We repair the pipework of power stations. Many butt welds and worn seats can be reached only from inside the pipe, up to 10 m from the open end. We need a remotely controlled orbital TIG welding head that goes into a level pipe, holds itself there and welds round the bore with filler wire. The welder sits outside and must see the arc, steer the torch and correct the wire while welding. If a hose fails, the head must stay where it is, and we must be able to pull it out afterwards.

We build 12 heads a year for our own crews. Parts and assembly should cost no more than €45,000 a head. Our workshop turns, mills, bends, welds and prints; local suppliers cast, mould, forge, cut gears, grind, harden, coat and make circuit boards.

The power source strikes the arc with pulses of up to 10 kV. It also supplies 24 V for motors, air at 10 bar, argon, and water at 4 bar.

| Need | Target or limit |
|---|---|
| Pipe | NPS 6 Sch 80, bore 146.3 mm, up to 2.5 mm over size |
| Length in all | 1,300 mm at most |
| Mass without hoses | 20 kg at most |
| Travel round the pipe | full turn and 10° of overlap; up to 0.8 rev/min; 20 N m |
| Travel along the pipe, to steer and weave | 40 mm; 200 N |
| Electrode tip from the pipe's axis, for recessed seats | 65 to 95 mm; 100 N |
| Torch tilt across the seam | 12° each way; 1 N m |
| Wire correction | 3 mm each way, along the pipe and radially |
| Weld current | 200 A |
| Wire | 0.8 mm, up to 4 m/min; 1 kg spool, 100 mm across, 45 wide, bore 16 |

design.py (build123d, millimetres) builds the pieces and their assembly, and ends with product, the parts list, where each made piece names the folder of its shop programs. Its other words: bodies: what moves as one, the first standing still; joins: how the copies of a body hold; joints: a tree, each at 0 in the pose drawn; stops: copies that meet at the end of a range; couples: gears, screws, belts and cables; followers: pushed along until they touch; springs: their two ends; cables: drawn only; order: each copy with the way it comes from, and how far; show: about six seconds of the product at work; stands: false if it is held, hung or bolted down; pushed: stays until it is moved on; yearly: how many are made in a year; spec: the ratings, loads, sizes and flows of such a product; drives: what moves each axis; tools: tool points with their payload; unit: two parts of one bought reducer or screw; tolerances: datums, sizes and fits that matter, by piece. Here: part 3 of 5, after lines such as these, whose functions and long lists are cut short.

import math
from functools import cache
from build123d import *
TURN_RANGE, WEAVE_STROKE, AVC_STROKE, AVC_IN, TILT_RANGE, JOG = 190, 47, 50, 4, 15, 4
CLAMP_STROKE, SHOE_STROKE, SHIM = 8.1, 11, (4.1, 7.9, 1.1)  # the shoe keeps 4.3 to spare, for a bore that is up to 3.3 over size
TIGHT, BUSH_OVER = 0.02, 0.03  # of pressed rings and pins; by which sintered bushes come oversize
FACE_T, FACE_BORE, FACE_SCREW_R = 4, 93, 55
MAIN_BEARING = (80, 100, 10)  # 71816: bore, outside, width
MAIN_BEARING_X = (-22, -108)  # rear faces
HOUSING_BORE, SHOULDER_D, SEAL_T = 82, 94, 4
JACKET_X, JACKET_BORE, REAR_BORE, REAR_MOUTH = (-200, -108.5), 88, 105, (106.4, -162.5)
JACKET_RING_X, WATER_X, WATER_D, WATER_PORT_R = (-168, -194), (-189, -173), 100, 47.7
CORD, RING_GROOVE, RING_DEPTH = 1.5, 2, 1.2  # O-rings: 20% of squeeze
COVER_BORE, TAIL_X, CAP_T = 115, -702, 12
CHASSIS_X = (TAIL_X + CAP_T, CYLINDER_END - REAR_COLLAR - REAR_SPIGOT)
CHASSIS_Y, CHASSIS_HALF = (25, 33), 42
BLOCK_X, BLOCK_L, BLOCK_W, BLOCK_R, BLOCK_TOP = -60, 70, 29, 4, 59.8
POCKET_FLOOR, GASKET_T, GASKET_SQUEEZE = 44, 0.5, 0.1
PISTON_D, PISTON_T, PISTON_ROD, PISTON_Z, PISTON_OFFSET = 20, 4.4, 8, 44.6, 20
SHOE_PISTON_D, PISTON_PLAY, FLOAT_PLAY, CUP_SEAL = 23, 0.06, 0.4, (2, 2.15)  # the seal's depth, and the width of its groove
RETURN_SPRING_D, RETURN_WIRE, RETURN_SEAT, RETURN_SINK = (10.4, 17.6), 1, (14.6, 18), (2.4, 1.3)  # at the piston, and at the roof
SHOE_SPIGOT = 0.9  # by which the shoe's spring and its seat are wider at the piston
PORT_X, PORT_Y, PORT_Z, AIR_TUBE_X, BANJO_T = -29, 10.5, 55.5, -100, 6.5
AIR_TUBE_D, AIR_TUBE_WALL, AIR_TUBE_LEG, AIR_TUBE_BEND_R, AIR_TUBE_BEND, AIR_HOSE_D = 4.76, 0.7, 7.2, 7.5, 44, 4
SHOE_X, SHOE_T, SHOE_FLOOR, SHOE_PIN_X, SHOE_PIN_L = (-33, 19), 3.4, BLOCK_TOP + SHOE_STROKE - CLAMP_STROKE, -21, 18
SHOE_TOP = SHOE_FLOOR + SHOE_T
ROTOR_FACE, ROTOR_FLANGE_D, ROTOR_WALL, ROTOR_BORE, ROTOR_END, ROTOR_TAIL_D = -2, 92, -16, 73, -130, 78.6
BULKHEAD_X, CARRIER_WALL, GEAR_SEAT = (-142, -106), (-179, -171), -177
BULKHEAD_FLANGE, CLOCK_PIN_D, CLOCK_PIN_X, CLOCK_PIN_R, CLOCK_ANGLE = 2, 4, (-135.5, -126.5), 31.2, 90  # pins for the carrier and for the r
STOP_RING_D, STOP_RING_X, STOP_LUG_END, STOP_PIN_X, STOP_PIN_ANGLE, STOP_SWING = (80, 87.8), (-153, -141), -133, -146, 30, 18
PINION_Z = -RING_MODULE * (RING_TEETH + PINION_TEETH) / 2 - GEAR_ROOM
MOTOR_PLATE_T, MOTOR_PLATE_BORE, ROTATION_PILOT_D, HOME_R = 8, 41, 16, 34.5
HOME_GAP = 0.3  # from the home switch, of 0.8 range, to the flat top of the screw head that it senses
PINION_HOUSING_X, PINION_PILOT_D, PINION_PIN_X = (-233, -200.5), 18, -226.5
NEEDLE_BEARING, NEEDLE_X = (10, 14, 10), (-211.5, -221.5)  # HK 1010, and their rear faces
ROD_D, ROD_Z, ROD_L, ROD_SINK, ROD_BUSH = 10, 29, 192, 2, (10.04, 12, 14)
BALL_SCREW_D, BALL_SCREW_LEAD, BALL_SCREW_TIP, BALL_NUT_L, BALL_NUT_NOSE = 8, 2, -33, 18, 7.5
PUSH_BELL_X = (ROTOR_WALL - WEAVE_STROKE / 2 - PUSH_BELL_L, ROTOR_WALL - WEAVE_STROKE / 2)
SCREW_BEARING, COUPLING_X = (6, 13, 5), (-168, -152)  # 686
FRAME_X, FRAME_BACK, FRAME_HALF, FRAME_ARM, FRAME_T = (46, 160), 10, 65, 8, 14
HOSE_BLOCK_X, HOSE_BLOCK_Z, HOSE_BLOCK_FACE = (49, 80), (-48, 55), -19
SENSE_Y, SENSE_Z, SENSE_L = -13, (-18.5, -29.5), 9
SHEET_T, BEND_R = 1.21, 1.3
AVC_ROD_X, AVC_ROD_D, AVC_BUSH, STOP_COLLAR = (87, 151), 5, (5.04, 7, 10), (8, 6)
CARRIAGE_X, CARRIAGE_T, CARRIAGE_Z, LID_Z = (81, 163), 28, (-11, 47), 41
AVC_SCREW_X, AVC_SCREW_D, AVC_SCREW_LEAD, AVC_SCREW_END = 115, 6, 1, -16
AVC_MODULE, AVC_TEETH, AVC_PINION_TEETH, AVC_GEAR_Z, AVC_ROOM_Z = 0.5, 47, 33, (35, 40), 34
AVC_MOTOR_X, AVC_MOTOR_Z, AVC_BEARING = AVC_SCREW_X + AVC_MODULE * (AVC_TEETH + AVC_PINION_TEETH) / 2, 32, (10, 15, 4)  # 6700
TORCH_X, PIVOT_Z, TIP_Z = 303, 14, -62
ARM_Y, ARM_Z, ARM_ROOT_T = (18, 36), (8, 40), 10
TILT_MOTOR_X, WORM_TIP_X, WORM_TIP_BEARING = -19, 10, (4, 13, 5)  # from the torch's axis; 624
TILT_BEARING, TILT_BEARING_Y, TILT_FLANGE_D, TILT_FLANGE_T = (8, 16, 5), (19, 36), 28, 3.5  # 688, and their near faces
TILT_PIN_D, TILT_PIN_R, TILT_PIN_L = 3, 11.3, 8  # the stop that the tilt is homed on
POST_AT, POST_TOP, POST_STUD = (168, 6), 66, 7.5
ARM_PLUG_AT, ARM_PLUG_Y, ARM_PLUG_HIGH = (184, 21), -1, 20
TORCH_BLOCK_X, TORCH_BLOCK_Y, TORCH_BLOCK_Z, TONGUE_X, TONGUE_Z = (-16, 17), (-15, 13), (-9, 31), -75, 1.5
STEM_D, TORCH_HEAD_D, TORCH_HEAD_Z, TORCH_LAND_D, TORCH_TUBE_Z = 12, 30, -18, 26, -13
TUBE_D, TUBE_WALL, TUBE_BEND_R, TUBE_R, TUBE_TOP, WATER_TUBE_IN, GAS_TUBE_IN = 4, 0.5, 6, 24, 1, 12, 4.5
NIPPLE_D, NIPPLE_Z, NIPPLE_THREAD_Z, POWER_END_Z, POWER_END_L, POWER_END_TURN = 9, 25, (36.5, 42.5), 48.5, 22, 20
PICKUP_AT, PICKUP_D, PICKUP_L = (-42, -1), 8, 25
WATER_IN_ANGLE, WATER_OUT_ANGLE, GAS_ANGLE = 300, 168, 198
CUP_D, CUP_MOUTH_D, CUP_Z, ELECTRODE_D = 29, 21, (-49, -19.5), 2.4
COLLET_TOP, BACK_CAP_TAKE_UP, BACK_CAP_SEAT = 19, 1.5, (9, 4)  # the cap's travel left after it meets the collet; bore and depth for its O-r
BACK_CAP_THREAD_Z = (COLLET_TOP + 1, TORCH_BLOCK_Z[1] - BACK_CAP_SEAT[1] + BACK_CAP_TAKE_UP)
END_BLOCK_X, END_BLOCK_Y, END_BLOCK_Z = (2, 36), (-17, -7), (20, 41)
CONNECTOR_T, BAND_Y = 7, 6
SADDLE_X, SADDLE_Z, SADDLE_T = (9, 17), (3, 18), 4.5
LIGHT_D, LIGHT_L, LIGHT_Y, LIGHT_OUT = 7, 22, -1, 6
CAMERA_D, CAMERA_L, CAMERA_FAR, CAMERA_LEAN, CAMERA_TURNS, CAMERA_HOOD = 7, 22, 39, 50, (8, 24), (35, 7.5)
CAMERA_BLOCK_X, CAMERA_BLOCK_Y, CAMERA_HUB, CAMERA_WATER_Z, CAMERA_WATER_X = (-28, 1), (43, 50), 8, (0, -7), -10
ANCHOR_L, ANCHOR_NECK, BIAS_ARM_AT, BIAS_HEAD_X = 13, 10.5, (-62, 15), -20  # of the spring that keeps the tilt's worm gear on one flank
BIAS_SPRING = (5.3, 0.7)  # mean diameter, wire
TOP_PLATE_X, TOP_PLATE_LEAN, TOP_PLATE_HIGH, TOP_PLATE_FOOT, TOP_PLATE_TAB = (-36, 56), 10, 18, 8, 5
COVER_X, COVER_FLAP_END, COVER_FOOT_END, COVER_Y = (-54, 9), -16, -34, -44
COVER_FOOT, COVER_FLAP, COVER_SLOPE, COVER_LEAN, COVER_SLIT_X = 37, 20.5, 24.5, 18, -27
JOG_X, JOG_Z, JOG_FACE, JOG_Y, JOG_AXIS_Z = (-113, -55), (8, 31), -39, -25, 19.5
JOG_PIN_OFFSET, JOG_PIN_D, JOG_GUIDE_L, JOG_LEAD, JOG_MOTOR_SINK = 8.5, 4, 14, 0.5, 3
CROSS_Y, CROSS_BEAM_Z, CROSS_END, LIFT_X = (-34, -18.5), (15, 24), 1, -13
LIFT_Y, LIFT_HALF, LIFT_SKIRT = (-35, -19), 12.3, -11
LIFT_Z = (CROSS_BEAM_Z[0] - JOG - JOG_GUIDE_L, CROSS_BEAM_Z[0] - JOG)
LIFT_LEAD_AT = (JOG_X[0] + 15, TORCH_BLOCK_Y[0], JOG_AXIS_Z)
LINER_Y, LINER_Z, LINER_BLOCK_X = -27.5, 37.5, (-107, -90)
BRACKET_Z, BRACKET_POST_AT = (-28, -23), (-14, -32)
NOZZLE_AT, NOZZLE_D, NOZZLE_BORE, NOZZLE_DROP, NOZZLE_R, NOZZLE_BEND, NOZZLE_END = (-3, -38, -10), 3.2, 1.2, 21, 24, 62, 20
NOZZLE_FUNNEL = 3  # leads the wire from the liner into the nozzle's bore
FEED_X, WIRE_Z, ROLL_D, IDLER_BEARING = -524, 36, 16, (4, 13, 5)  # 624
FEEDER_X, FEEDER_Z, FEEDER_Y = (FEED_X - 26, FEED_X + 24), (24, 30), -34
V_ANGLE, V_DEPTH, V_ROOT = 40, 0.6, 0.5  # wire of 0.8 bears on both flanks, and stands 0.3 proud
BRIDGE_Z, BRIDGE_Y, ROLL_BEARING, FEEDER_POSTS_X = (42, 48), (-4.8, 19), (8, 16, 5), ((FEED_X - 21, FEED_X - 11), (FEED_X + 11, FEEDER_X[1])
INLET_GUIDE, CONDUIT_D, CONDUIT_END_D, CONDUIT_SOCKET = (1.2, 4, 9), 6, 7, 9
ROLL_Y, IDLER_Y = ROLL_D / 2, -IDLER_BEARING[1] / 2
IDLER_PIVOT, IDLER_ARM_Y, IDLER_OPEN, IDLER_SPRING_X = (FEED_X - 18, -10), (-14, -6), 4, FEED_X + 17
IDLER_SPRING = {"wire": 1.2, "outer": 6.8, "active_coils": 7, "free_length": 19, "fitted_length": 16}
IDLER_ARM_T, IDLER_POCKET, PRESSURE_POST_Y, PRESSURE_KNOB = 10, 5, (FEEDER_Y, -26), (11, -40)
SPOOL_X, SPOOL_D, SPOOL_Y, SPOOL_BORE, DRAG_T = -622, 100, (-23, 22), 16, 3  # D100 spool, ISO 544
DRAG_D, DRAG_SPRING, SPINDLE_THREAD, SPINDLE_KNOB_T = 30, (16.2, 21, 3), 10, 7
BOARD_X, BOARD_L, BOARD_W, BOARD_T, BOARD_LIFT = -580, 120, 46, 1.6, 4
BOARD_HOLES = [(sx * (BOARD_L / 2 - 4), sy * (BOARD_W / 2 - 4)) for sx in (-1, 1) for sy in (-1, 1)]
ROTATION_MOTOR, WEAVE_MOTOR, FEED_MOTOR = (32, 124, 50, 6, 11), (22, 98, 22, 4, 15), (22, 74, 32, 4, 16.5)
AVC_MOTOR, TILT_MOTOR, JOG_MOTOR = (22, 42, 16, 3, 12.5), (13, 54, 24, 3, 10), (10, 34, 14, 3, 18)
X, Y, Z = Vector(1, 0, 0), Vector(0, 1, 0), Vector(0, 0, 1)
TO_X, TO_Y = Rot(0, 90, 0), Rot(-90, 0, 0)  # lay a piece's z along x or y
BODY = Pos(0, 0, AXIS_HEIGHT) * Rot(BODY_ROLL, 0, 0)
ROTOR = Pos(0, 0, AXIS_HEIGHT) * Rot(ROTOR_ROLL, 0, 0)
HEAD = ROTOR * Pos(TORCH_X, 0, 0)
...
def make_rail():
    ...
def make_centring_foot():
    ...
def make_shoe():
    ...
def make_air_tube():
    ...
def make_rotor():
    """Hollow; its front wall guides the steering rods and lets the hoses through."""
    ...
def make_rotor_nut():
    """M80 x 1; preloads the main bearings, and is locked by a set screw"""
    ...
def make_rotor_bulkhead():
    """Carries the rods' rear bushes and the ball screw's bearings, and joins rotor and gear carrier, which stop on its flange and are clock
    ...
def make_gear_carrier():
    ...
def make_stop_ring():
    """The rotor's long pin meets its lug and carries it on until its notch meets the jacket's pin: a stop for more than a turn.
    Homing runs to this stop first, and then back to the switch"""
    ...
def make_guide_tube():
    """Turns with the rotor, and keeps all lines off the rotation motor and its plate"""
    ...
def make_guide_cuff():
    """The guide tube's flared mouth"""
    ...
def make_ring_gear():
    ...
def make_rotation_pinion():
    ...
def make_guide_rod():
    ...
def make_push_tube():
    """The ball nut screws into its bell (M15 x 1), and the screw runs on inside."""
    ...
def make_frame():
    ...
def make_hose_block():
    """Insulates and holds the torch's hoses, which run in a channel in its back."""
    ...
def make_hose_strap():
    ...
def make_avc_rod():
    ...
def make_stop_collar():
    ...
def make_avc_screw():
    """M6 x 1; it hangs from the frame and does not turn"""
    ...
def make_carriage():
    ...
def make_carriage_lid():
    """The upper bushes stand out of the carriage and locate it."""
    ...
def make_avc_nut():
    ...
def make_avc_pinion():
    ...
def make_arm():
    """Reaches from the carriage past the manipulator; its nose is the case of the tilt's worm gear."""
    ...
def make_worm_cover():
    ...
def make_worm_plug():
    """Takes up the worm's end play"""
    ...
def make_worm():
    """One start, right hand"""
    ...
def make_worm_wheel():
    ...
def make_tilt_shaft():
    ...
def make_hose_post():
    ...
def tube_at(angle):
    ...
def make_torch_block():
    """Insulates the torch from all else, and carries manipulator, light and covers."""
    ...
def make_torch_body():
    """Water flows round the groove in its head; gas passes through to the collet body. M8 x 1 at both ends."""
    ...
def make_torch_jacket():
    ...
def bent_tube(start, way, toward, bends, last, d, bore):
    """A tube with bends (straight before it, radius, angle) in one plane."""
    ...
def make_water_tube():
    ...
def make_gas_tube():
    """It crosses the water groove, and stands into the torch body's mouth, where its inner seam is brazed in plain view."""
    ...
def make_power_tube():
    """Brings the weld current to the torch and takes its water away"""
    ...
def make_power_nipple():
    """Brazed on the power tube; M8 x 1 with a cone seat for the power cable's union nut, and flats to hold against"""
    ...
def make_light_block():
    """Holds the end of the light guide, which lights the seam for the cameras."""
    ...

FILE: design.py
def make_camera_block():
    """Hangs on the tilt shaft's far end, so that it tilts with the torch. Both cameras lie sunk in it, and water runs through its web"""
    (near, far), (face, half), top = CAMERA_BLOCK_Y, CAMERA_HOOD, CAMERA_BLOCK_TOP
    (y0, z0), (y1, z1) = ((face * sin(CAMERA_LEAN) + s * cos(CAMERA_LEAN), TIP_Z + face * cos(CAMERA_LEAN) - s * sin(CAMERA_LEAN)) for s in both(half))
    slope = cos(CAMERA_LEAN) / sin(CAMERA_LEAN)
    with BuildPart() as part:
        prism([(y0, z0, 1), (y1, z1, 1), (far, z1 + (far - y1) * slope, 3), (far, top), (near, top), (near, z0 + (near - y0) * slope, 6.5)], "X", CAMERA_BLOCK_X)
        block((CAMERA_BLOCK_X[1], CAMERA_HUB), CAMERA_BLOCK_Y, both(CAMERA_HUB, PIVOT_Z))
        holes(seats(Y, (0, far, PIVOT_Z)), TILT_BEARING[0] + 0.02, far - near + 0.5, "ream")
        holes([c.offset(6) for c in CAMERAS], CAMERA_D + 0.1, 44)
        holes(CAMERA_PORTS, 2.5, CAMERA_WATER_X - CAMERA_BLOCK_X[0] + 1)
        holes([CAMERA_PLUG_SEAT], 2.5, top - CAMERA_WATER_Z[1] + 0.5)
        holes([*CAMERA_PORTS, CAMERA_PLUG_SEAT], 3, 5, "tap")
        holes([BIAS_ANCHORS[1]], 3, 7, "tap")
        CAMERA_SCREWS.tap()
        HUB_SCREW.tap()
    return part.part


def make_hose_saddle():
    """Keeps the water hose off the torch block."""
    face = TORCH_BLOCK_Y[0] - SADDLE_T
    with BuildPart() as part:
        block(SADDLE_X, (face, TORCH_BLOCK_Y[0]), SADDLE_Z, r=1, along="Y")
        with BuildSketch(Plane.XY.offset(SADDLE_Z[0])):
            with Locations((sum(SADDLE_X) / 2, face - 2.4)):
                Circle(3.4)
        extrude(amount=SADDLE_Z[1] - SADDLE_Z[0], mode=CUT)
        SADDLE_SCREW.clear()
    return part.part


def make_end_block():
    with BuildPart() as part:
        block(END_BLOCK_X, END_BLOCK_Y, END_BLOCK_Z, r=0.8)
        END_BLOCK_SCREW.clear()
        TOP_PLATE_SCREWS.tap()
    return part.part


TOP_PLATE_LEGS, TOP_PLATE_BENDS = [TOP_PLATE_FOOT, TOP_PLATE_HIGH], [-90 - TOP_PLATE_LEAN]
TOP_PLATE_START = (END_BLOCK_Y[0] + BEND_R + SHEET_T + TOP_PLATE_FOOT, END_BLOCK_Z[1] + SHEET_T)
RELIEF = 1.5  # by which a free edge stands back from a bend


def leaning(start, course, legs, bends):
    """The plane on the near face of a folded section's last leg: x along the sheet, y along the leg."""
    section = Plane.YZ * folded(start, course, legs, bends)
    way = Vector(0, cos(course + sum(bends)), sin(course + sum(bends)))
    end = section.edges().sort_by(Axis((0, 0, 0), way))[-1]
    return Plane(end.vertices().sort_by(Axis((0, 0, 0), X.cross(way)))[0].center() - way * legs[-1], x_dir=X, z_dir=X.cross(way))


def make_top_plate():
    """Keeps heat and spatter off the hoses behind it."""
    (rear, front), face = TOP_PLATE_X, leaning(TOP_PLATE_START, 180, TOP_PLATE_LEGS, TOP_PLATE_BENDS)
    end = front - BEND_R - SHEET_T
    with BuildPart() as part:
        extrude(Plane.YZ.offset(END_BLOCK_X[0]) * folded(TOP_PLATE_START, 180, TOP_PLATE_LEGS, TOP_PLATE_BENDS), end - RELIEF - END_BLOCK_X[0], dir=X)
        block((rear, end), (RELIEF, TOP_PLATE_HIGH), (0, SHEET_T), at=face.location)
        tab = Plane(face.from_local_coords((end - 1, RELIEF, 0)), x_dir=X, z_dir=-face.y_dir)
        extrude(tab * folded((0, 0), 0, [1, TOP_PLATE_TAB], [-90]), TOP_PLATE_HIGH - RELIEF, dir=face.y_dir)
        TOP_PLATE_SCREWS.clear()
    return part.part


COVER_LEGS, COVER_BENDS = [COVER_FOOT, COVER_FLAP, COVER_SLOPE], [-90, -COVER_LEAN]
COVER_START = (COVER_Y + BEND_R + SHEET_T + COVER_FOOT, TONGUE_Z)
COVER_SLIT = (both(0.65, COVER_SLIT_X), (4, COVER_SLOPE - 4))


def make_front_cover():
    """Shields the manipulator's slides."""
    (rear, front), face = COVER_X, leaning(COVER_START, 180, COVER_LEGS, COVER_BENDS)
    with BuildPart() as part:
        extrude(Plane.YZ.offset(rear) * folded(COVER_START, 180, COVER_LEGS, COVER_BENDS), COVER_FLAP_END - rear, dir=X)
        block((COVER_FOOT_END, front), (COVER_Y - 1, 0), (TONGUE_Z - SHEET_T - 1, TONGUE_Z + BEND_R + 0.3), mode=CUT)
        block((COVER_FLAP_END, front), (RELIEF, COVER_SLOPE), (0, SHEET_T), at=face.location)
        block(*COVER_SLIT, (0, SHEET_T), mode=CUT, at=face.location)
        COVER_SCREWS.clear()
    return part.part


# ---------------------------------------------------------------- wire manipulator
def make_manipulator_housing():
    (rear, front), (low, high), back = JOG_X, JOG_Z, TORCH_BLOCK_Y[0]
    with BuildPart() as part:
        prism([(back, low), (back, high), (JOG_FACE + 15 * sin(COVER_LEAN) / cos(COVER_LEAN), high), (JOG_FACE, high - 15), (JOG_FACE, low)], "X", JOG_X)
        holes(seats(-X, (rear, JOG_Y, JOG_AXIS_Z)), JOG_MOTOR[0] + 0.1, front - JOG_MOTOR_SINK - rear, "flat")
        holes(seats(X, (front, JOG_Y, JOG_AXIS_Z)), 4, JOG_MOTOR_SINK + 0.5)
        holes(seats(Y, LIFT_LEAD_AT), 4, 7)  # lead of the lift motor
        holes(CROSS_PINS, 3, 6, "tap")
        JOG_SCREWS.tap()
        CROSS_MOTOR_SCREW.tap()
        LINER_SCREWS.tap(7.5)
    return part.part


def make_liner_bracket():
    """Joins the wire conduit to the short liner."""
    top = JOG_Z[1]
    with BuildPart() as part:
        block((JOG_X[0] + 2, JOG_X[1] - 6), (-33, -20), (top, top + 2), r=1.5)
        block(LINER_BLOCK_X, both(5, LINER_Y), (top + 2, LINER_Z + 6.5), r=1)
        holes(seats(-X, (LINER_BLOCK_X[0], LINER_Y, LINER_Z)), 6.2, LINER_BLOCK_X[1] - LINER_BLOCK_X[0] + 0.5)
        LINER_SCREWS.clear()
        CONDUIT_SCREWS.tap()
    return part.part


def plunger_holes(tips, face):
    wall = tips[0].origin.Y - face
    holes([p.offset(wall) for p in tips], PLUNGER_D, wall + 3.5 * PITCH[PLUNGER_D], "tap")


def make_cross_slide():
    """Moves the nozzle in and out of the pipe, and carries the lift motor."""
    rear = JOG_X[1] + JOG
    with BuildPart() as part:
        block((rear, rear + JOG_GUIDE_L), CROSS_Y, both(JOG_PIN_OFFSET + 3.5, JOG_AXIS_Z))
        block((rear, CROSS_END), CROSS_Y, CROSS_BEAM_Z)
        holes([Plane(p.origin + X * JOG, z_dir=-X) for p in CROSS_PINS], JOG_PIN_D + 0.03, JOG_GUIDE_L + 0.5, "ream", sink=JOG_PIN_D + 0.6)
        holes(seats(-X, (rear, JOG_Y, JOG_AXIS_Z)), JOG_MOTOR[3], 16.5, "tap")
        motor = seats(Z, (LIFT_X, JOG_Y, CROSS_BEAM_Z[1]))
        holes(motor, JOG_MOTOR[0] + 0.1, CROSS_BEAM_Z[1] - CROSS_BEAM_Z[0] - JOG_MOTOR_SINK / 2, "flat")
        holes(motor, 4, CROSS_BEAM_Z[1] - CROSS_BEAM_Z[0] + 0.5)
        holes(LIFT_PINS, 3, CROSS_BEAM_Z[1] - CROSS_BEAM_Z[0] + 1, "tap")
        plunger_holes(CROSS_PLUNGERS, CROSS_Y[0])
        LIFT_MOTOR_SCREW.tap()
    return part.part


def make_lift_slide():
    with BuildPart() as part:
        block(both(LIFT_HALF, LIFT_X), LIFT_Y, LIFT_Z)
        block(both(7.5, LIFT_X + 1), both(3, BRACKET_POST_AT[1]), (LIFT_SKIRT, LIFT_Z[0]))
        holes(seats(Z, *[(p.origin.X, JOG_Y, LIFT_Z[1]) for p in LIFT_PINS]), JOG_PIN_D + 0.03, JOG_GUIDE_L + 0.5, "ream", sink=JOG_PIN_D + 0.6)
        holes(seats(Z, (LIFT_X, JOG_Y, LIFT_Z[1])), JOG_MOTOR[3], JOG_GUIDE_L + 1, "tap")
        plunger_holes(LIFT_PLUNGERS, LIFT_Y[0])
        BRACKET_SCREW.tap()
    return part.part


def make_nozzle_bracket():
    (x, y), (nx, ny, _) = BRACKET_POST_AT, NOZZLE_AT
    with BuildPart() as part:
        block((x - 4.2, nx + NOZZLE_D / 2 + NOZZLE_SCREW.wall), (ny - 3.5, y + 4.2), BRACKET_Z, r=2)
        block(both(3.2, x), both(3, y), (BRACKET_Z[1], LIFT_SKIRT), r=1)
        holes(seats(-Z, (nx, ny, BRACKET_Z[0])), NOZZLE_D + 0.1, BRACKET_Z[1] - BRACKET_Z[0] + 0.5)
        BRACKET_SCREW.clear()
        NOZZLE_SCREW.tap()
    return part.part


NOZZLE_AIM = Vector(-NOZZLE_AT[0], -NOZZLE_AT[1], 0).normalized()


def make_wire_nozzle():
    with BuildPart() as part:
        add(bent_tube(NOZZLE_AT, -Z, NOZZLE_AIM, [(NOZZLE_DROP, NOZZLE_R, NOZZLE_BEND)], NOZZLE_END, NOZZLE_D, NOZZLE_BORE))
        holes(seats(Z, NOZZLE_AT), NOZZLE_BORE, 2, sink=NOZZLE_FUNNEL)
    return part.part


# ---------------------------------------------------------------- wire feeder and spool
def make_chassis_plate():
    (rear, front), h = CHASSIS_X, CHASSIS_HALF
    with BuildPart() as part:
        prism([(rear, -h), (front, -h), (front, -20), (front - 26, -20, 6.5), (front - 26, 20, 6.5), (front, 20), (front, h), (rear, h)], "Y", CHASSIS_Y)
        turned("Y", CHASSIS_Y[0], [(DRAG_D, SPOOL_Y[1])], edge=0, at=Pos(SPOOL_X, 0, 0))
        holes(seats(-Y, (SPOOL_X, SPOOL_Y[1], 0)), SPINDLE_THREAD, CHASSIS_Y[1] - SPOOL_Y[1] + 3, "tap")
        for screws in (CHASSIS_SCREWS, CAP_SCREWS):
            screws.tap()
        BOARD_SCREWS.tap(9)
        CHASSIS_EARTH_SCREW.tap(9)
        FEEDER_SCREWS.clear()
    return part.part


IDLER_STOP_AT = (FEED_X + 6, IDLER_ARM_Y[0] - 1.5 - (FEED_X + 6 - IDLER_PIVOT[0]) * sin(IDLER_OPEN))
IDLER_SPRING_AT = (IDLER_SPRING_X, IDLER_ARM_Y[0] + IDLER_POCKET, FEEDER_Z[1] + IDLER_ARM_T / 2)
PRESSURE_TIP = IDLER_SPRING_AT[1] - IDLER_SPRING["fitted_length"]

def make_feeder_block():
    """An insulating shelf with posts for the wire's two guides, the bridge and the pressure screw"""
    top, (inlet, outlet) = FEEDER_Z[1], FEEDER_POSTS_X
    with BuildPart() as part:
        block(FEEDER_X, (FEEDER_Y, CHASSIS_Y[0]), FEEDER_Z, r=2)
        for x in FEEDER_POSTS_X:
            block(x, BRIDGE_Y, (top, BRIDGE_Z[0]), r=2)
        block(both(7, IDLER_SPRING_X), PRESSURE_POST_Y, (top, BRIDGE_Z[0]), r=2)
        holes(seats(-X, (inlet[0], 0, WIRE_Z)), INLET_GUIDE[1] - 2 * TIGHT, inlet[1] - inlet[0] + 0.5, "ream")
        holes(seats(X, (outlet[1], 0, WIRE_Z)), CONDUIT_END_D + 0.1, CONDUIT_SOCKET, "flat")
        holes(seats(X, (outlet[1] - CONDUIT_SOCKET, 0, WIRE_Z)), 3.1, 4.5)
        holes(seats(Z, (outlet[1] - CONDUIT_SOCKET / 2, 0, BRIDGE_Z[0])), 4.3, BRIDGE_Z[0] - WIRE_Z - 1)  # the conduit end's screw
        holes(seats(-Y, (IDLER_SPRING_X, FEEDER_Y, IDLER_SPRING_AT[2])), 8, PRESSURE_POST_Y[1] - FEEDER_Y + 2, "tap", pitch=1)
        holes(seats(Z, (FEED_X, ROLL_Y, top)), 10, 6.5, "ream")
        holes(seats(Z, (*IDLER_PIVOT, top)), 3, 7, "tap")
        holes(seats(Z, (*IDLER_STOP_AT, top)), 2.97, 6.5, "ream")
        holes(seats(Z, *BRIDGE_PINS), 2.97, 6.5, "ream")
        FEED_MOTOR_SCREWS.clear()
        FEEDER_SCREWS.tap()
        BRIDGE_SCREWS.tap()
    return part.part


def make_feeder_bridge():
    """Its bearing takes two thirds of the pinch; it lifts off its pins to change the roll"""
    (low, top), (_, outside, width) = BRIDGE_Z, ROLL_BEARING
    with BuildPart() as part:
        block((FEEDER_POSTS_X[0][0], FEEDER_POSTS_X[1][1]), BRIDGE_Y, BRIDGE_Z, r=2)
        holes(seats(-Z, (FEED_X, ROLL_Y, low)), outside - TIGHT / 2, width, "seat", sink=outside + 0.6)
        holes(seats(-Z, (FEED_X, ROLL_Y, low)), outside - 2.5, top - low + 0.5)
        holes(seats(-Z, *BRIDGE_PINS), 3.03, top - low + 0.5, "ream", sink=3.6)
        holes([s.offset(-CONDUIT_END_SCREW.grip) for s in CONDUIT_END_SCREW.where], CONDUIT_END_SCREW.d, top - low + 1.5, "tap")
        BRIDGE_SCREWS.clear()
    return part.part


def make_pressure_screw():
    """M8 x 1, knurled. It sets the pinch; four turns back free the idler, to thread or clear the wire"""
    (knob, end), post = PRESSURE_KNOB, PRESSURE_POST_Y[0]
    with BuildPart() as part:
        turned("Y", end, [(knob, post - 2), (6.6, post - 0.5), (8, PRESSURE_TIP), (4.1, PRESSURE_TIP + 5)], edge=0.3)
    return part.part


def make_idler_arm():
    low, (near, far) = FEEDER_Z[1] + 0.05, IDLER_ARM_Y
    idler = WIRE_Z - IDLER_BEARING[2] / 2
    with BuildPart() as part:
        prism([(IDLER_PIVOT[0] - 4, near, 3), (IDLER_SPRING_X + 5, near, 1), (IDLER_SPRING_X + 5, far, 1), (FEED_X + 8, far, 3), (FEED_X + 3, IDLER_Y + 4, 3),
               (FEED_X - 3, IDLER_Y + 4, 3), (FEED_X - 8, far, 3), (IDLER_PIVOT[0] - 4, far, 3)], "Z", (low, low + IDLER_ARM_T - 0.1))
        block(both(8.5, FEED_X), (-30, 10), (idler - 0.4, 50), mode=CUT)
        turned("Z", idler - 0.4, [(6.6, idler)], edge=0, at=Pos(FEED_X, IDLER_Y, 0))
        holes(seats(Z, (*IDLER_PIVOT, low + IDLER_ARM_T - 0.1)), JOG_PIN_D + 0.03, IDLER_ARM_T + 0.5, "ream")
        holes(seats(Z, (FEED_X, IDLER_Y, idler)), 3, 4.5, "tap")
        holes(seats(-Y, (IDLER_SPRING_X, near, IDLER_SPRING_AT[2])), IDLER_SPRING["outer"] + 0.7, IDLER_POCKET, "flat")
    return part.part


def make_idler_spring():
    length, d = IDLER_SPRING["fitted_length"], IDLER_SPRING["outer"]
    return make_bush(d - 2 * IDLER_SPRING["wire"], d, length, 0)


def make_feed_roll():
    """The wire wedges in its V groove. It sits on the gearmotor's shaft, and its own journal runs in the bridge's bearing"""
    low, root, mouth = WIRE_Z - 3, ROLL_D - 2 * V_DEPTH, V_ROOT / 2 + V_DEPTH * sin(V_ANGLE / 2) / cos(V_ANGLE / 2)
    groove = [(ROLL_D, WIRE_Z - mouth), (ROLL_D, root, WIRE_Z - V_ROOT / 2), (root, WIRE_Z + V_ROOT / 2), (root, ROLL_D, WIRE_Z + mouth)]
    with BuildPart() as part:
        turned("Z", low, [*groove, (ROLL_D, BRIDGE_Z[0] - 0.6), (ROLL_BEARING[0] - 0.01, BRIDGE_Z[0] + ROLL_BEARING[2])], edge=0.3)
        holes(seats(-Z, (0, 0, low)), FEED_MOTOR[3], BRIDGE_Z[0] + ROLL_BEARING[2] - low + 0.5, "ream")
        ROLL_SCREW.tap()
    return part.part


def make_spool_spindle():
    """A knurled bolt. It unscrews by hand and draws out above the hoses, and the spool then lifts out sideways"""
    far, knob = SPOOL_Y[1], SPOOL_Y[0] - DRAG_T - DRAG_SPRING[2]
    with BuildPart() as part:
        turned("Y", knob - SPINDLE_KNOB_T, [(DRAG_D, knob), (SPOOL_BORE - 0.3, far), (SPINDLE_THREAD - 2.2, far + 2.5), (SPINDLE_THREAD, CHASSIS_Y[1])], edge=0.6)
    return part.part


def make_drag_disc():
    with BuildPart() as part:
        turned("Y", SPOOL_Y[0], [(DRAG_D, SPOOL_Y[0] - DRAG_T)], [(SPOOL_BORE, SPOOL_Y[0] - DRAG_T)])
    return part.part


def make_terminal_board():
    with BuildPart() as part:
        block(both(BOARD_L / 2), both(BOARD_W / 2), (0, BOARD_T))
        holes(seats(Z, *[(*p, BOARD_T) for p in BOARD_HOLES]), 3.2, 2)
    return part.part


# ---------------------------------------------------------------- bought parts
def make_round(start, outer, inner=(), edge=0.3):
    with BuildPart() as part:
        turned("Z", start, outer, inner, edge)
    return part.part


def make_bush(bore, outside, length, edge=0.2):
    return make_round(0, [(outside, length)], [(bore, length)], edge)


def make_sintered_bush(bore, outside, length):
    return make_bush(bore, outside + BUSH_OVER, length)


def make_return_spring(stroke, spigot=0):
    """The cone that its coils lie in; they nest when it is pressed flat"""
    end, cone = PISTON_T + stroke + RETURN_SINK[1], (RETURN_SPRING_D[0] + spigot, RETURN_SPRING_D[1])
    return make_round(PISTON_T - RETURN_SINK[0], [(*cone, end)], [(*(d - 2 * RETURN_WIRE for d in cone), end)], 0)


def make_cup_seal(bore):
    """Air spreads its thin lip; without air it drags about 4 N."""
    root = bore / 2 - CUP_SEAL[0]
    with BuildPart() as part:
        revolve(outline([(root + r, z) for r, z in ((0, -1), (0.6, -1), (0.9, 0.2), (1.8, -1), (2.25, -0.8), (1.6, 1), (0, 1))], Plane.XZ), Axis.Z)
    return part.part


def make_bias_spring():
    """Between the middles of its anchors, with crossed eyes; the tube that its coils lie in"""
    length, (mean, wire) = (BIAS_ENDS[1] - BIAS_ENDS[0]).length, BIAS_SPRING
    with BuildPart() as part:
        turned("Z", 3.2, [(mean + wire, length - 3.1)], [(mean - wire, length - 3.1)], edge=0)
        for eye, root, turn in ((0.9, 3.6, 0), (length - 0.8, length - 3.5, 90)):
            with Locations(Pos(0, 0, eye) * Rot(0, 0, turn)):
                Torus(mean / 2, wire / 2, rotation=(90, 0, 0))
            with Locations(Pos(0, 0, root) * Rot(0, 0, turn)):
                Box(mean, wire + 0.1, wire - 0.1)
    return part.part


def make_eye_bolt():
    with BuildPart() as part:
        turned("Z", -17, [(10, 0), (25, 4), (25, 12, 9)], edge=0.8)
        with Locations((0, 0, 22.5)):
            Torus(17.5, 5, rotation=(90, 0, 0))
    return part.part


def make_check_valve():
    """Keeps the clamp's air in if its hose fails; air on the second port lets it go."""
    with BuildPart() as part:
        turned("Z", -CAP_T - 3, [(8, -9), (10, 0), (14, 24), (9, 32)], edge=0.4)
        turned("Z", 8, [(9, 26)], at=Pos(0, 10, 0))
        for z, y in ((32, 0), (26, 10)):
            holes(seats(Z, (0, y, z)), AIR_HOSE_D, 6, "flat")
        holes(seats(-Z, (0, 0, -CAP_T - 3)), AIR_HOSE_D, 6, "flat")
    return part.part


def make_power_end():
    """The power cable's braid is swaged into its sleeve; its union nut draws its cone onto the nipple. Drawn with its rubber boot"""
    (low, top), at = NIPPLE_THREAD_Z, Pos(0, 0, POWER_END_Z)
    with BuildPart() as part:
        turned("Z", low + 0.5, [(12, top + 2), (10.5, POWER_END_Z + 5)], [(8, top), (3, POWER_END_Z + 1.5), (0, POWER_END_Z + 5)], edge=0.6)
        turned("X", -3, [(9.5, -POWER_END_L)], at=at)
        holes(seats(-X, (-POWER_END_L, 0, POWER_END_Z)), 3, POWER_END_L, "flat")
    return part.part


def make_arm_plug():
    """An elbow plug; its cable leaves away from the torch."""
    with BuildPart() as part:
        turned("Y", ARM_Y[0] + 2, [(7, ARM_Y[0] - 6), (9.5, ARM_PLUG_Y - 4.7)])
        turned("Z", 0, [(9, 14), (9, 6.5, ARM_PLUG_HIGH)], edge=0, at=Pos(0, ARM_PLUG_Y, 0))
    return part.part


def make_conduit_end():
    """Crimped on the conduit; a set screw stands in its groove."""
    seat = -CONDUIT_SOCKET
    return make_round(seat - 7, [(3, seat), (CONDUIT_END_D, seat + 2.4), (CONDUIT_END_D - 1.4, -2.4), (CONDUIT_END_D, 9)], [(INLET_GUIDE[0], 0), (CONDUIT_D, 9)], 0.2)


def make_plunger():
    with BuildPart() as part:
        turned("Z", 0.6, [(PLUNGER_D - 1, PLUNGER_D, 1.1), (PLUNGER_D, PLUNGER_L)], edge=0)
        with Locations((0, 0, 1.25)):
            Sphere(1.25)
        block(both(PLUNGER_D), both(0.3), (PLUNGER_L - 0.8, PLUNGER_L), mode=CUT)
    return part.part


def make_needle_bearing(bore, outside, width):
    """Its drawn cup comes oversize, and takes its size from the seat."""
    return make_bush(bore + 0.03, outside + TIGHT, width)


def make_ferrule(tube, hose):
    """Its lip bites the tube, and its sleeve is crimped on the hose."""
    return make_round(-1.5, [(hose + 0.8, 4.5)], [(tube - TIGHT, 0), (hose, 4.5)], 0.15)


def make_ring_terminal():
    with BuildPart() as part:
        turned("Z", -LUG_T, [(6, 0)], [(3.2, 0)], edge=0)
        block((2.5, 10), both(1.5), (-LUG_T, 0))
        block((5, 10), both(1.5), (0, 2.2))
    return part.part


def make_inner_ring(bore, outside, width):
    return make_bush(bore, bore + 0.32 * (outside - bore), width, 0.3 * (bore > 20))


def make_outer_ring(bore, outside, width):
    return make_round(0, [(outside, width)], [(bore + 0.32 * (outside - bore) + 0.4, width)])


def make_o_ring(bore):
    """As it lies stretched on the root of its groove."""
    with BuildPart() as part:
        Torus(bore / 2 + CORD / 2, CORD / 2)
    return part.part


def make_lip_seal():
    return make_round(0, [(MAIN_BEARING[1], SEAL_T)], [(ROTOR_FLANGE_D + 3, ROTOR_FLANGE_D, 2.5), (ROTOR_FLANGE_D, 3), (ROTOR_FLANGE_D, ROTOR_FLANGE_D + 2, SEAL_T)])


def make_gearmotor(d, length, gearhead, shaft, _, pilot=0, screws=None, face=None):
    """Its face lies at z = 0 and its encoder toward -z."""
    with BuildPart() as part:
        turned("Z", -length, [(d - 1, 8 - length), (d - 0.3, -gearhead), (d, 0), *([(pilot, 1.5)] if pilot else [])],
               [(0, -6), (shaft + 0.04, -1), (shaft + 0.04 if pilot else 0.68 * d, 1.5 if pilot else 0)], edge=0.3)
        if screws:
            holes(seats(Z, *[(p.X, p.Y, 0) for p in (face.to_local_coords(s.origin) for s in screws.where)]), screws.d, screws.length - screws.grip + 1, "flat")
    return part.part


def make_motor_shaft(d, length, flat=0, pin=0):
    with BuildPart() as part:
        turned("Z", -6, [(d, length)], edge=0.2)
        if flat:
            block(both(d), (d / 2 - FLAT, d), (length - flat, length), mode=CUT)
        if pin:
            holes(seats(-X, (-d / 2, 0, pin)), 2, d, "flat")
    return part.part


def make_nut(d, flats, high):
    with BuildPart() as part:
        with BuildSketch():
            RegularPolygon(flats / 2, 6, major_radius=False)
        extrude(amount=high)
        holes(seats(-Z, (0, 0, 0)), d, high, "flat")
    return part.part


def make_gland(d, bore):
    with BuildPart() as part:
        turned("Z", -10, [(d, 0), (d, 0.6 * d + 8), (d, bore + 3, 0.6 * d + 13)])
        for z in ((0, 4), (7, 0.6 * d + 7)):
            with BuildSketch(Plane.XY.offset(z[0])):
                RegularPolygon(d / 2 + 2, 6, major_radius=False)
            extrude(amount=z[1] - z[0])
        holes(seats(-Z, (0, 0, -10)), bore, 2 * d + 20, "flat")
    return part.part


def make_banjo(barb=False):
    """Its screw passes at one end; at the other it has a socket for the tube, or a barb for the hose."""
    reach = AIR_TUBE_X - BLOCK_X - PORT_X
    with BuildPart() as part:
        block((reach - 3.2, 3), both(3), (0, BANJO_T), r=2.8)
        holes(seats(Z, (0, 0, BANJO_T)), 3.1, BANJO_T, "flat")
        if barb:
            turned("Z", -5, [(2.4, 3.2, -3), (2.8, 0)], edge=0, at=Pos(reach, 0, 0))
        else:
            holes(seats(Z, (reach, 0, BANJO_T)), AIR_TUBE_D + 0.1, BANJO_T + BLOCK_W / 2 - AIR_TUBE_START[1], "flat")
    return part.part


def make_shoulder_screw(shoulder, thread=5):
    with BuildPart() as part:
        turned("Z", -thread, [(3, 0), (JOG_PIN_D - 0.01, shoulder), (6, shoulder + 3)], edge=0.25)
        with BuildSketch(Plane.XY.offset(shoulder + 3)):
            RegularPolygon(1, 6, major_radius=False)
        extrude(amount=-2, mode=CUT)
    return part.part


def make_coupling():
    with BuildPart() as part:
        turned("X", COUPLING_X[0], [(12, COUPLING_X[1])], [(4, COUPLING_X[1])], edge=0.2)
        holes([s.offset(0.5) for s in COUPLING_SCREWS.where], 3, 6, "flat")
    return part.part


def make_collet():
    """Slit, so that the back cap closes it on the electrode."""
    with BuildPart() as part:
        turned("Z", -35, [(3.2, 4, -33), (4, COLLET_TOP - 1), (5.4, COLLET_TOP)], [(ELECTRODE_D - 0.04, -28), (ELECTRODE_D + 0.2, COLLET_TOP)], edge=0)
        block(both(0.25), both(4), (-35, -10), mode=CUT)
    return part.part


def make_back_cap():
    """It tightens on the collet alone: its head stands clear of the torch, and its O-ring slides in the torch's mouth."""
    (low, high), (bore, _), top = BACK_CAP_THREAD_Z, BACK_CAP_SEAT, TORCH_BLOCK_Z[1]
    with BuildPart() as part:
        turned("Z", COLLET_TOP, [(6.4, low), (8, high), (bore - 0.4, top + BACK_CAP_TAKE_UP), (11, 39)], [(3.4, 35), (0, 39)])
        with Locations((0, 0, top - 1.5)):
            Torus(bore / 2 - 0.5, 0.5)
    return part.part


def make_ball_screw():
    return make_round(COUPLING_X[0] + 9, [(4, BULKHEAD_X[0] - 6.5), (SCREW_BEARING[0], BULKHEAD_X[1] - 0.5), (BALL_SCREW_D, BALL_SCREW_TIP)])


def make_ball_nut():
    rear = PUSH_BELL_X[0]
    return make_round(rear - BALL_NUT_L, [(18, rear), (15, rear + BALL_NUT_NOSE - 0.5)], [(BALL_SCREW_D + 0.04, rear + BALL_NUT_NOSE - 0.5)])


def make_spool():
    near, far = SPOOL_Y
    return make_round(near, [(SPOOL_D, near + 3), (SPOOL_D - 8, far - 3), (SPOOL_D, far)], [(SPOOL_BORE, far)], 0.5)


def make_collet_body():
    """With gas lens; its cone closes the collet."""
    with BuildPart() as part:
        turned("Z", -38, [(5, 8, -34), (8, -26), (20, TORCH_HEAD_Z), (6, TORCH_BLOCK_Z[0]), (8, -1)], [(ELECTRODE_D + 0.1, -36), (2.8, 4.2, -32.5), (4.2, -1)])
        turned("Z", TORCH_HEAD_Z - 2, [(16, TORCH_HEAD_Z)], [(6, TORCH_HEAD_Z)], edge=0, mode=CUT)
        holes(ring_of(Plane.XY.offset(-26).rotated((180, 0, 0)), 6.5, range(0, 360, 60)), 2.5, 6.5)
    return part.part


def make_cup():
    mouth, top = CUP_Z
    with BuildPart() as part:
        turned("Z", mouth, [(CUP_MOUTH_D, mouth + 4), (CUP_MOUTH_D, CUP_D - 2, mouth + 7), (CUP_D - 2, CUP_D, mouth + 13), (CUP_D, top)],
               [(CUP_MOUTH_D - 4, mouth + 5), (CUP_MOUTH_D - 4, CUP_D - 6, mouth + 10), (CUP_D - 6, -26), (20, top)], edge=0)
        fillet([e for e in part.edges().filter_by(GeomType.CIRCLE) if mouth + 6 < e.center().Z < mouth + 14 and e.radius > CUP_D / 2 - 2], 3)
    return part.part


def make_camera_connector():
    with BuildPart() as part:
        block((TONGUE_X - CONNECTOR_T, TONGUE_X), (-4, BAND_Y + 4), (TONGUE_Z + 0.5, TORCH_BLOCK_Z[1]), r=1.5, along="X")
        CONNECTOR_SCREWS.clear()
    return part.part


def make_cable_tie(d):
    with BuildPart() as part:
        turned("Z", -1.3, [(d + 2, 1.3)], [(d, 1.3)], edge=0)
        block((-d / 2 - 4, -d / 2 - 0.5), both(2.2), both(2.2))
    return part.part


# ---------------------------------------------------------------- where the pieces lie
def along_x(frame, x, y=0, z=0):
    return frame * Pos(x, y, z) * TO_X


def along_y(frame, x, y, z):
    return frame * Pos(x, y, z) * TO_Y


MAIN_BEARINGS = [along_x(ROTOR, x) for x in MAIN_BEARING_X]
SCREW_BEARINGS = [along_x(ROTOR, x) for x in (BULKHEAD_X[1] - 0.5 - SCREW_BEARING[2], BULKHEAD_X[0])]
AVC_BEARINGS = [ROTOR * Pos(AVC_SCREW_X, 0, z) for z in (AVC_ROOM_Z - AVC_BEARING[2], LID_Z)]
TILT_BEARINGS = [along_y(WHEEL_FRAME, 0, y, 0) for y in TILT_BEARING_Y]
WORM_BEARING_AT, WORM_TIP_AT = WORM_FRAME * Pos(0, 0, TILT_MOTOR_X), WORM_FRAME * Pos(0, 0, WORM_TIP_X)
IDLER_AT = BODY * Pos(FEED_X, IDLER_Y, WIRE_Z - IDLER_BEARING[2] / 2)
ROTATION_AT, WEAVE_AT, FEED_AT = BODY * ROTATION_FACE.location, ROTOR * across(GEAR_SEAT, X).location, BODY * FEED_FACE.location
AVC_AT, TILT_AT = AVC_PINION_FRAME * Pos(0, 0, AVC_MOTOR_Z), WORM_BEARING_AT
CROSS_AT = along_x(HEAD, JOG_X[1] - JOG_MOTOR_SINK, JOG_Y, JOG_AXIS_Z)
LIFT_AT = HEAD * Pos(LIFT_X, JOG_Y, CROSS_BEAM_Z[0] + JOG_MOTOR_SINK / 2) * Rot(180, 0, 0)
ELBOWS = [s * p.location for s in STATIONS for p in AIR_PORTS]
TUBE_ENDS, HOSE_ENDS = [ELBOWS[k] for k in (1, 10, 3, 0, 5, 8, 7, 4)], [ELBOWS[k] for k in (2, 6, 9)]
ROLL_BEARING_AT = ROLL_FRAME * Pos(0, 0, BRIDGE_Z[0])
POWER_AT = HEAD * Pos(*tube_at(WATER_OUT_ANGLE), 0) * Rot(0, 0, POWER_END_TURN)
BIAS_AT = HEAD * Plane(BIAS_ENDS[0], x_dir=Y, z_dir=BIAS_ENDS[1] - BIAS_ENDS[0]).location * Rot(0, 0, 90)
ROTATION_SHAFT_AT = along_x(PINION_FRAME, ROTATION_FACE.origin.X)
DRAG_Y = SPOOL_Y[0] - DRAG_T
TIES = [Plane((187, -20, 50.5), x_dir=-Y, z_dir=X), Plane((234, -18, 57), x_dir=-Z, z_dir=(1, 0, 0.15)), Plane((98, -23.5, 0), x_dir=Y, z_dir=(0.55, 0, 1))]
SLEEVE_D, HOSE_D, POWER_HOSE_D, LINER_D = 13.5, 5.5, 7.5, 5

if __name__ == "__main__":
    assembly = Compound(children=[
        BODY * make_front_housing(),  # Front housing-1
        BODY * make_face_ring(),  # Face ring-1
        BODY * make_water_jacket(),  # Water jacket-1
        BODY * make_rear_housing(),  # Rear housing-1
        BODY * AIR_HOLE.location * make_round(-3.6, [(11, -2.8), (10, 0), (12, 0.8)], [(8, 0.8)], 0.2),  # Air line grommet-1
        BODY * make_rear_cylinder_housing(),  # Rear cylinder housing-1
        BODY * make_skid_ring(),  # Skid ring-1
        BODY * make_rear_bulkhead(),  # Rear bulkhead-1
        BODY * make_spool_cover(),  # Spool cover-1
        BODY * make_rear_cap(),  # Rear cap-1
        BODY * make_motor_plate(),  # Motor plate-1
        *[along_x(BODY, x) * make_o_ring(REAR_BORE - 2 * RING_DEPTH) for x in JACKET_RING_X],  # Jacket O-ring
        *[BODY * p.location * make_round(-5, [(4, 0), (6, 10), (4, 3.2, 17)], [(2, 17)]) for p in WATER_PORTS],  # Water nipple
        along_x(BODY, -FACE_T - 1.5 - SEAL_T) * make_lip_seal(),  # Lip seal-1
        BODY * GLAND_SEATS[0].location * make_gland(32, 25),  # Hose gland-1
        BODY * GLAND_SEATS[1].location * make_gland(16, 9),  # Cable gland-1
        BODY * EYE_SEAT.location * make_eye_bolt(),  # Eye bolt-1
        BODY * VALVE_SEAT.location * make_check_valve(),  # Air check valve-1
        BODY * HOME_SEAT.location * make_round(HOME_SEAT.origin.X - CARRIER_WALL[0] + HOME_FLAG.d + HOME_GAP, [(5, 12)]),  # Home switch-1
        BODY * HOME_SEAT.location * make_nut(5, 8, 2.5),  # Home switch nut-1
        *[f * make_twin_block() for f in RAIL_FRAMES],  # Twin cylinder block
        *[f * make_single_block() for f in SHOE_FRAMES],  # Single cylinder block
        *[s * Pos(0, 0, POCKET_FLOOR) * make_gasket() for s in STATIONS],  # Gasket
        *[p * make_piston() for p in PISTONS[:-2:2]],  # Piston
        *[p * make_floating_piston() for p in PISTONS[1:-2:2]],  # Floating piston
        *[p * make_shoe_piston() for p in PISTONS[-2:]],  # Shoe piston
        *[p * Pos(0, 0, PISTON_T / 2) * make_cup_seal(PISTON_D) for p in PISTONS[:-2]],  # Piston seal
        *[p * Pos(0, 0, PISTON_T / 2) * make_cup_seal(SHOE_PISTON_D) for p in PISTONS[-2:]],  # Shoe piston seal
        *[p * Pos(0, 0, BLOCK_TOP - SHIM[2] - PISTON_Z) * make_bush(*SHIM, 0) for p in PISTONS[:-2]],  # Rail shim
        *[p * make_return_spring(CLAMP_STROKE) for p in PISTONS[:-2]],  # Return spring
        *[p * make_return_spring(SHOE_STROKE, SHOE_SPIGOT) for p in PISTONS[-2:]],  # Shoe spring
        *[f * make_air_tube() for f in RAIL_FRAMES],  # Air tube
        *[p * make_banjo() for p in TUBE_ENDS],  # Tube banjo
        *[p * make_banjo(barb=True) for p in HOSE_ENDS],  # Hose banjo
        *[p * Pos(0, 0, BANJO_T) * make_screw(BUTTON, 3, 10) for p in TUBE_ENDS + HOSE_ENDS],  # Banjo screw
        ELBOWS[-1] * make_screw(BUTTON, 3, 3),  # Air plug-1
        *[f * make_rail() for f in RAIL_FRAMES[:2]],  # Centring rail
        *[f * make_centring_foot() for f in RAIL_FRAMES[2:]],  # Centring foot
        *[f * make_shoe() for f in SHOE_FRAMES],  # Clamp shoe
        *[f * Pos(SHOE_PIN_X, 0, SHOE_TOP - 0.2 - SHOE_PIN_L) * make_round(0, [(4, SHOE_PIN_L)], edge=0.4) for f in SHOE_FRAMES],  # Shoe pin
        ROTOR * make_rotor(),  # Rotor-1
        *[p * make_inner_ring(*MAIN_BEARING) for p in MAIN_BEARINGS],  # Main bearing inner ring
        *[p * make_outer_ring(*MAIN_BEARING) for p in MAIN_BEARINGS],  # Main bearing outer ring
        ROTOR * make_rotor_nut(),  # Rotor nut-1
        ROTOR * make_rotor_bulkhead(),  # Rotor bulkhead-1
        ROTOR * make_gear_carrier(),  # Gear carrier-1
        ROTOR * make_ring_gear(),  # Ring gear-1
        ROTOR * make_guide_tube(),  # Guide tube-1
        ROTOR * make_guide_cuff(),  # Guide cuff-1
        ROTOR * CLOCK_PINS[1].location * make_round(0, [(CLOCK_PIN_D, 8)]),  # Rotor pin-1
        ROTOR * CLOCK_PINS[0].location * make_round(0, [(CLOCK_PIN_D, 12)]),  # Stop dog-1
        ROTOR * make_stop_ring(),  # Stop ring-1
        BODY * radial(STOP_PIN_X, ROTOR_TAIL_D / 2 + 0.4, (STOP_PIN_ANGLE,))[0].location * make_round(0, [(CLOCK_PIN_D, 12)]),  # Stop ring pin-1
        PINION_FRAME * make_rotation_pinion(),  # Rotation pinion-1
        PINION_FRAME * Pos(PINION_PIN_X, 0, -6) * make_round(0, [(2, 12)], edge=0.2),  # Pinion pin-1
        BODY * Pos(0, 0, PINION_Z) * make_pinion_housing(),  # Pinion housing-1
        *[along_x(BODY, x, 0, PINION_Z) * make_needle_bearing(*NEEDLE_BEARING) for x in NEEDLE_X],  # Pinion needle bearing
        ROTATION_AT * make_gearmotor(*ROTATION_MOTOR, ROTATION_PILOT_D, ROTATION_SCREWS, ROTATION_FACE),  # Rotation motor-1
        ROTATION_SHAFT_AT * make_motor_shaft(*ROTATION_MOTOR[3:], pin=PINION_PIN_X - ROTATION_FACE.origin.X),  # Rotation motor shaft-1
        *[along_x(ROTOR, x - ROD_BUSH[2], 0, z) * make_sintered_bush(*ROD_BUSH) for x in (ROTOR_FACE, BULKHEAD_X[1]) for z in both(ROD_Z)],  # Rod bush
        WEAVE_AT * make_gearmotor(*WEAVE_MOTOR, 10, WEAVE_MOTOR_SCREWS, across(CARRIER_WALL[1], X)),  # Weave motor-1
        WEAVE_AT * make_motor_shaft(*WEAVE_MOTOR[3:]),  # Weave motor shaft-1
        ROTOR * make_coupling(),  # Coupling-1
        along_x(ROTOR, 0) * make_ball_screw(),  # Ball screw-1
        along_x(ROTOR, 0) * make_ball_nut(),  # Ball nut-1
        *[p * make_inner_ring(*SCREW_BEARING) for p in SCREW_BEARINGS],  # Screw bearing inner ring
        *[p * make_outer_ring(*SCREW_BEARING) for p in SCREW_BEARINGS],  # Screw bearing outer ring
        along_x(ROTOR, BULKHEAD_X[0] - 1) * make_bush(6.1, 8, 1, 0),  # Screw spacer-1
        along_x(ROTOR, BULKHEAD_X[0] - 4) * make_nut(6, 10, 3),  # Screw lock nut-1
        *[along_x(ROTOR, FRAME_X[0] + ROD_SINK, 0, z) * make_guide_rod() for z in both(ROD_Z)],  # Guide rod
        ROTOR * make_push_tube(),  # Push tube-1
        ROTOR * make_frame(),  # Frame-1
        ROTOR * make_hose_block(),  # Hose block-1

        *[along_x(ROTOR, HOSE_BLOCK_X[0] - 5, SENSE_Y, z) * make_round(-2, [(4.4, 0), (3.2, SENSE_L)]) for z in SENSE_Z],  # Sense terminal
        ROTOR * make_hose_strap(),  # Hose strap-1
        *[ROTOR * Pos(x, 0, 0) * make_avc_rod() for x in AVC_ROD_X],  # AVC rod
        *[ROTOR * Pos(x, 0, CARRIAGE_Z[1] + AVC_IN) * make_stop_collar() for x in AVC_ROD_X],  # Stop collar
        ROTOR * Pos(AVC_SCREW_X, 0, 0) * make_avc_screw(),  # AVC screw-1
        along_y(ROTOR, AVC_SCREW_X, -7, FRAME_HALF - FRAME_ARM / 2) * make_round(0, [(2, 14)], edge=0.2),  # AVC screw pin-1
        ROTOR * make_carriage(),  # Carriage-1
        ROTOR * make_carriage_lid(),  # Carriage lid-1
        *[ROTOR * Pos(x, 0, z) * make_sintered_bush(*AVC_BUSH) for z in (CARRIAGE_Z[0], LID_Z + 4 - AVC_BUSH[2]) for x in AVC_ROD_X],  # AVC bush
        ROTOR * Pos(AVC_SCREW_X, 0, 0) * make_avc_nut(),  # AVC nut-1
        *[p * make_inner_ring(*AVC_BEARING) for p in AVC_BEARINGS],  # AVC bearing inner ring
        *[p * make_outer_ring(*AVC_BEARING) for p in AVC_BEARINGS],  # AVC bearing outer ring
        AVC_PINION_FRAME * make_avc_pinion(),  # AVC pinion-1
        AVC_AT * make_gearmotor(*AVC_MOTOR),  # AVC motor-1
        AVC_AT * make_motor_shaft(*AVC_MOTOR[3:], flat=8),  # AVC motor shaft-1
        ROTOR * make_arm(),  # Arm-1
        ROTOR * make_worm_cover(),  # Worm cover-1
        ROTOR * Pos(*POST_AT, 0) * make_hose_post(),  # Hose post-1
        along_y(ROTOR, ARM_PLUG_AT[0], ARM_Y[0], ARM_PLUG_AT[1]) * make_round(-6, [(11, 0), (9, 9)], [(7, 9)]),  # Arm socket-1
        ROTOR * Pos(ARM_PLUG_AT[0], 0, ARM_PLUG_AT[1]) * make_arm_plug(),  # Arm plug-1
        TILT_AT * make_gearmotor(*TILT_MOTOR),  # Tilt motor-1
        TILT_AT * make_motor_shaft(*TILT_MOTOR[3:], flat=6),  # Tilt motor shaft-1
        WORM_FRAME * make_worm(),  # Worm-1
        WORM_FRAME * make_worm_plug(),  # Worm plug-1
        WORM_BEARING_AT * make_inner_ring(*SCREW_BEARING),  # Worm bearing inner ring-1
        WORM_BEARING_AT * make_outer_ring(*SCREW_BEARING),  # Worm bearing outer ring-1
        WORM_TIP_AT * make_inner_ring(*WORM_TIP_BEARING),  # Worm tip bearing inner ring-1
        WORM_TIP_AT * make_outer_ring(*WORM_TIP_BEARING),  # Worm tip bearing outer ring-1
        WHEEL_FRAME * make_worm_wheel(),  # Worm wheel-1
        WHEEL_FRAME * make_tilt_shaft(),  # Tilt shaft-1
        along_y(WHEEL_FRAME, 0, TORCH_BLOCK_Y[1] + 0.1, -TILT_PIN_R) * make_round(0, [(TILT_PIN_D, TILT_PIN_L)]),  # Tilt stop pin-1
        *[p * make_inner_ring(*TILT_BEARING) for p in TILT_BEARINGS],  # Tilt bearing inner ring
        *[p * make_outer_ring(*TILT_BEARING) for p in TILT_BEARINGS],  # Tilt bearing outer ring
        along_y(WHEEL_FRAME, 0, CAMERA_BLOCK_Y[0] - 2, 0) * make_bush(8.1, 10, 2, 0),  # Tilt shaft spacer-1
        along_y(WHEEL_FRAME, 0, CAMERA_BLOCK_Y[1], 0) * make_bush(4.3, 9, 0.8, 0),  # Tilt shaft washer-1
        *[HEAD * p.location * make_round(-5, [(3, 0), (4, ANCHOR_NECK - 1.1), (2.8, ANCHOR_NECK + 1.3), (4, ANCHOR_L)], edge=0.2) for p in BIAS_ANCHORS],  # Spring anchor
        BIAS_AT * make_bias_spring(),  # Bias spring-1
        HEAD * make_torch_block(),  # Torch block-1
        HEAD * make_torch_body(),  # Torch body-1
        HEAD * make_torch_jacket(),  # Torch jacket-1
        HEAD * Rot(0, 0, WATER_IN_ANGLE) * make_water_tube(),  # Water tube-1
        HEAD * Rot(0, 0, WATER_OUT_ANGLE) * make_power_tube(),  # Power tube-1
        POWER_AT * make_power_nipple(),  # Power nipple-1
        POWER_AT * make_power_end(),  # Power cable end-1
        HEAD * Pos(*PICKUP_AT, TORCH_BLOCK_Z[1]) * make_round(-PICKUP_L, [(PICKUP_D, 0)]),  # Arc voltage pickup-1
        HEAD * Rot(0, 0, GAS_ANGLE) * make_gas_tube(),  # Gas tube-1
        *[HEAD * Pos(*tube_at(a), TUBE_TOP - 5) * make_ferrule(TUBE_D, HOSE_D) for a in (WATER_IN_ANGLE, GAS_ANGLE)],  # Hose ferrule
        HEAD * make_collet_body(),  # Collet body-1
        HEAD * make_collet(),  # Collet-1
        HEAD * make_back_cap(),  # Back cap-1
        HEAD * make_round(TIP_Z, [(0.5, ELECTRODE_D, TIP_Z + 4), (ELECTRODE_D, 26)], edge=0),  # Electrode-1
        HEAD * make_round(CUP_Z[1], [(CUP_D, TORCH_HEAD_Z)], [(20.1, TORCH_HEAD_Z)]),  # Cup insulator-1
        HEAD * make_cup(),  # Gas cup-1
        HEAD * make_light_block(),  # Light block-1
        HEAD * LIGHT.offset(LIGHT_OUT).location * make_round(-LIGHT_L, [(LIGHT_D, 0)], [(0, -0.5), (5, 0)]),  # Light guide tip-1
        HEAD * make_camera_block(),  # Camera block-1
        *[HEAD * p.location * make_round(-3.5, [(3, 0), (5, 3), (2.6, 2.2, 8)], [(1.6, 8)], 0.2) for p in CAMERA_PORTS],  # Camera water nipple
        HEAD * CAMERA_PLUG_SEAT.location * make_screw(BUTTON, 3, 3),  # Camera water plug-1
        *[HEAD * p.location * make_round(-CAMERA_L, [(CAMERA_D, 0)], [(0, -0.5), (5, 0)]) for p in CAMERAS],  # Camera
        HEAD * make_hose_saddle(),  # Hose saddle-1
        HEAD * make_end_block(),  # End block-1
        HEAD * make_top_plate(),  # Top plate-1
        HEAD * make_front_cover(),  # Front cover-1
        HEAD * make_manipulator_housing(),  # Manipulator housing-1
        along_x(HEAD, JOG_X[0], JOG_Y, JOG_AXIS_Z) * make_round(-16, [(7, 11, -5), (12, 0), (JOG_MOTOR[0] + 0.1, 12.5)], [(4, 12.5)]),  # Cable boot-1
        along_y(HEAD, *LIFT_LEAD_AT) * make_round(-4.5, [(4, 0), (6, 1)], [(2, 1)]),  # Lead grommet-1
        HEAD * make_camera_connector(),  # Camera connector-1
        HEAD * make_liner_bracket(),  # Liner bracket-1
        *[p * make_gearmotor(*JOG_MOTOR) for p in (CROSS_AT, LIFT_AT)],  # Jog motor
        *[p * make_motor_shaft(*JOG_MOTOR[3:]) for p in (CROSS_AT, LIFT_AT)],  # Jog spindle
        *[HEAD * p.location * make_shoulder_screw(JOG_GUIDE_L + 2 * JOG) for p in CROSS_PINS + LIFT_PINS],  # Guide screw
        HEAD * make_cross_slide(),  # Cross slide-1
        HEAD * make_lift_slide(),  # Lift slide-1
        *[HEAD * p.location * make_plunger() for p in CROSS_PLUNGERS + LIFT_PLUNGERS],  # Guide plunger
        HEAD * make_nozzle_bracket(),  # Nozzle bracket-1
        HEAD * make_wire_nozzle(),  # Wire nozzle-1
        HEAD * Pos(NOZZLE_AT) * Pos(0, 0, -4) * make_ferrule(NOZZLE_D, LINER_D),  # Liner ferrule-1
        BODY * make_chassis_plate(),  # Chassis plate-1
        BODY * make_feeder_block(),  # Feeder block-1
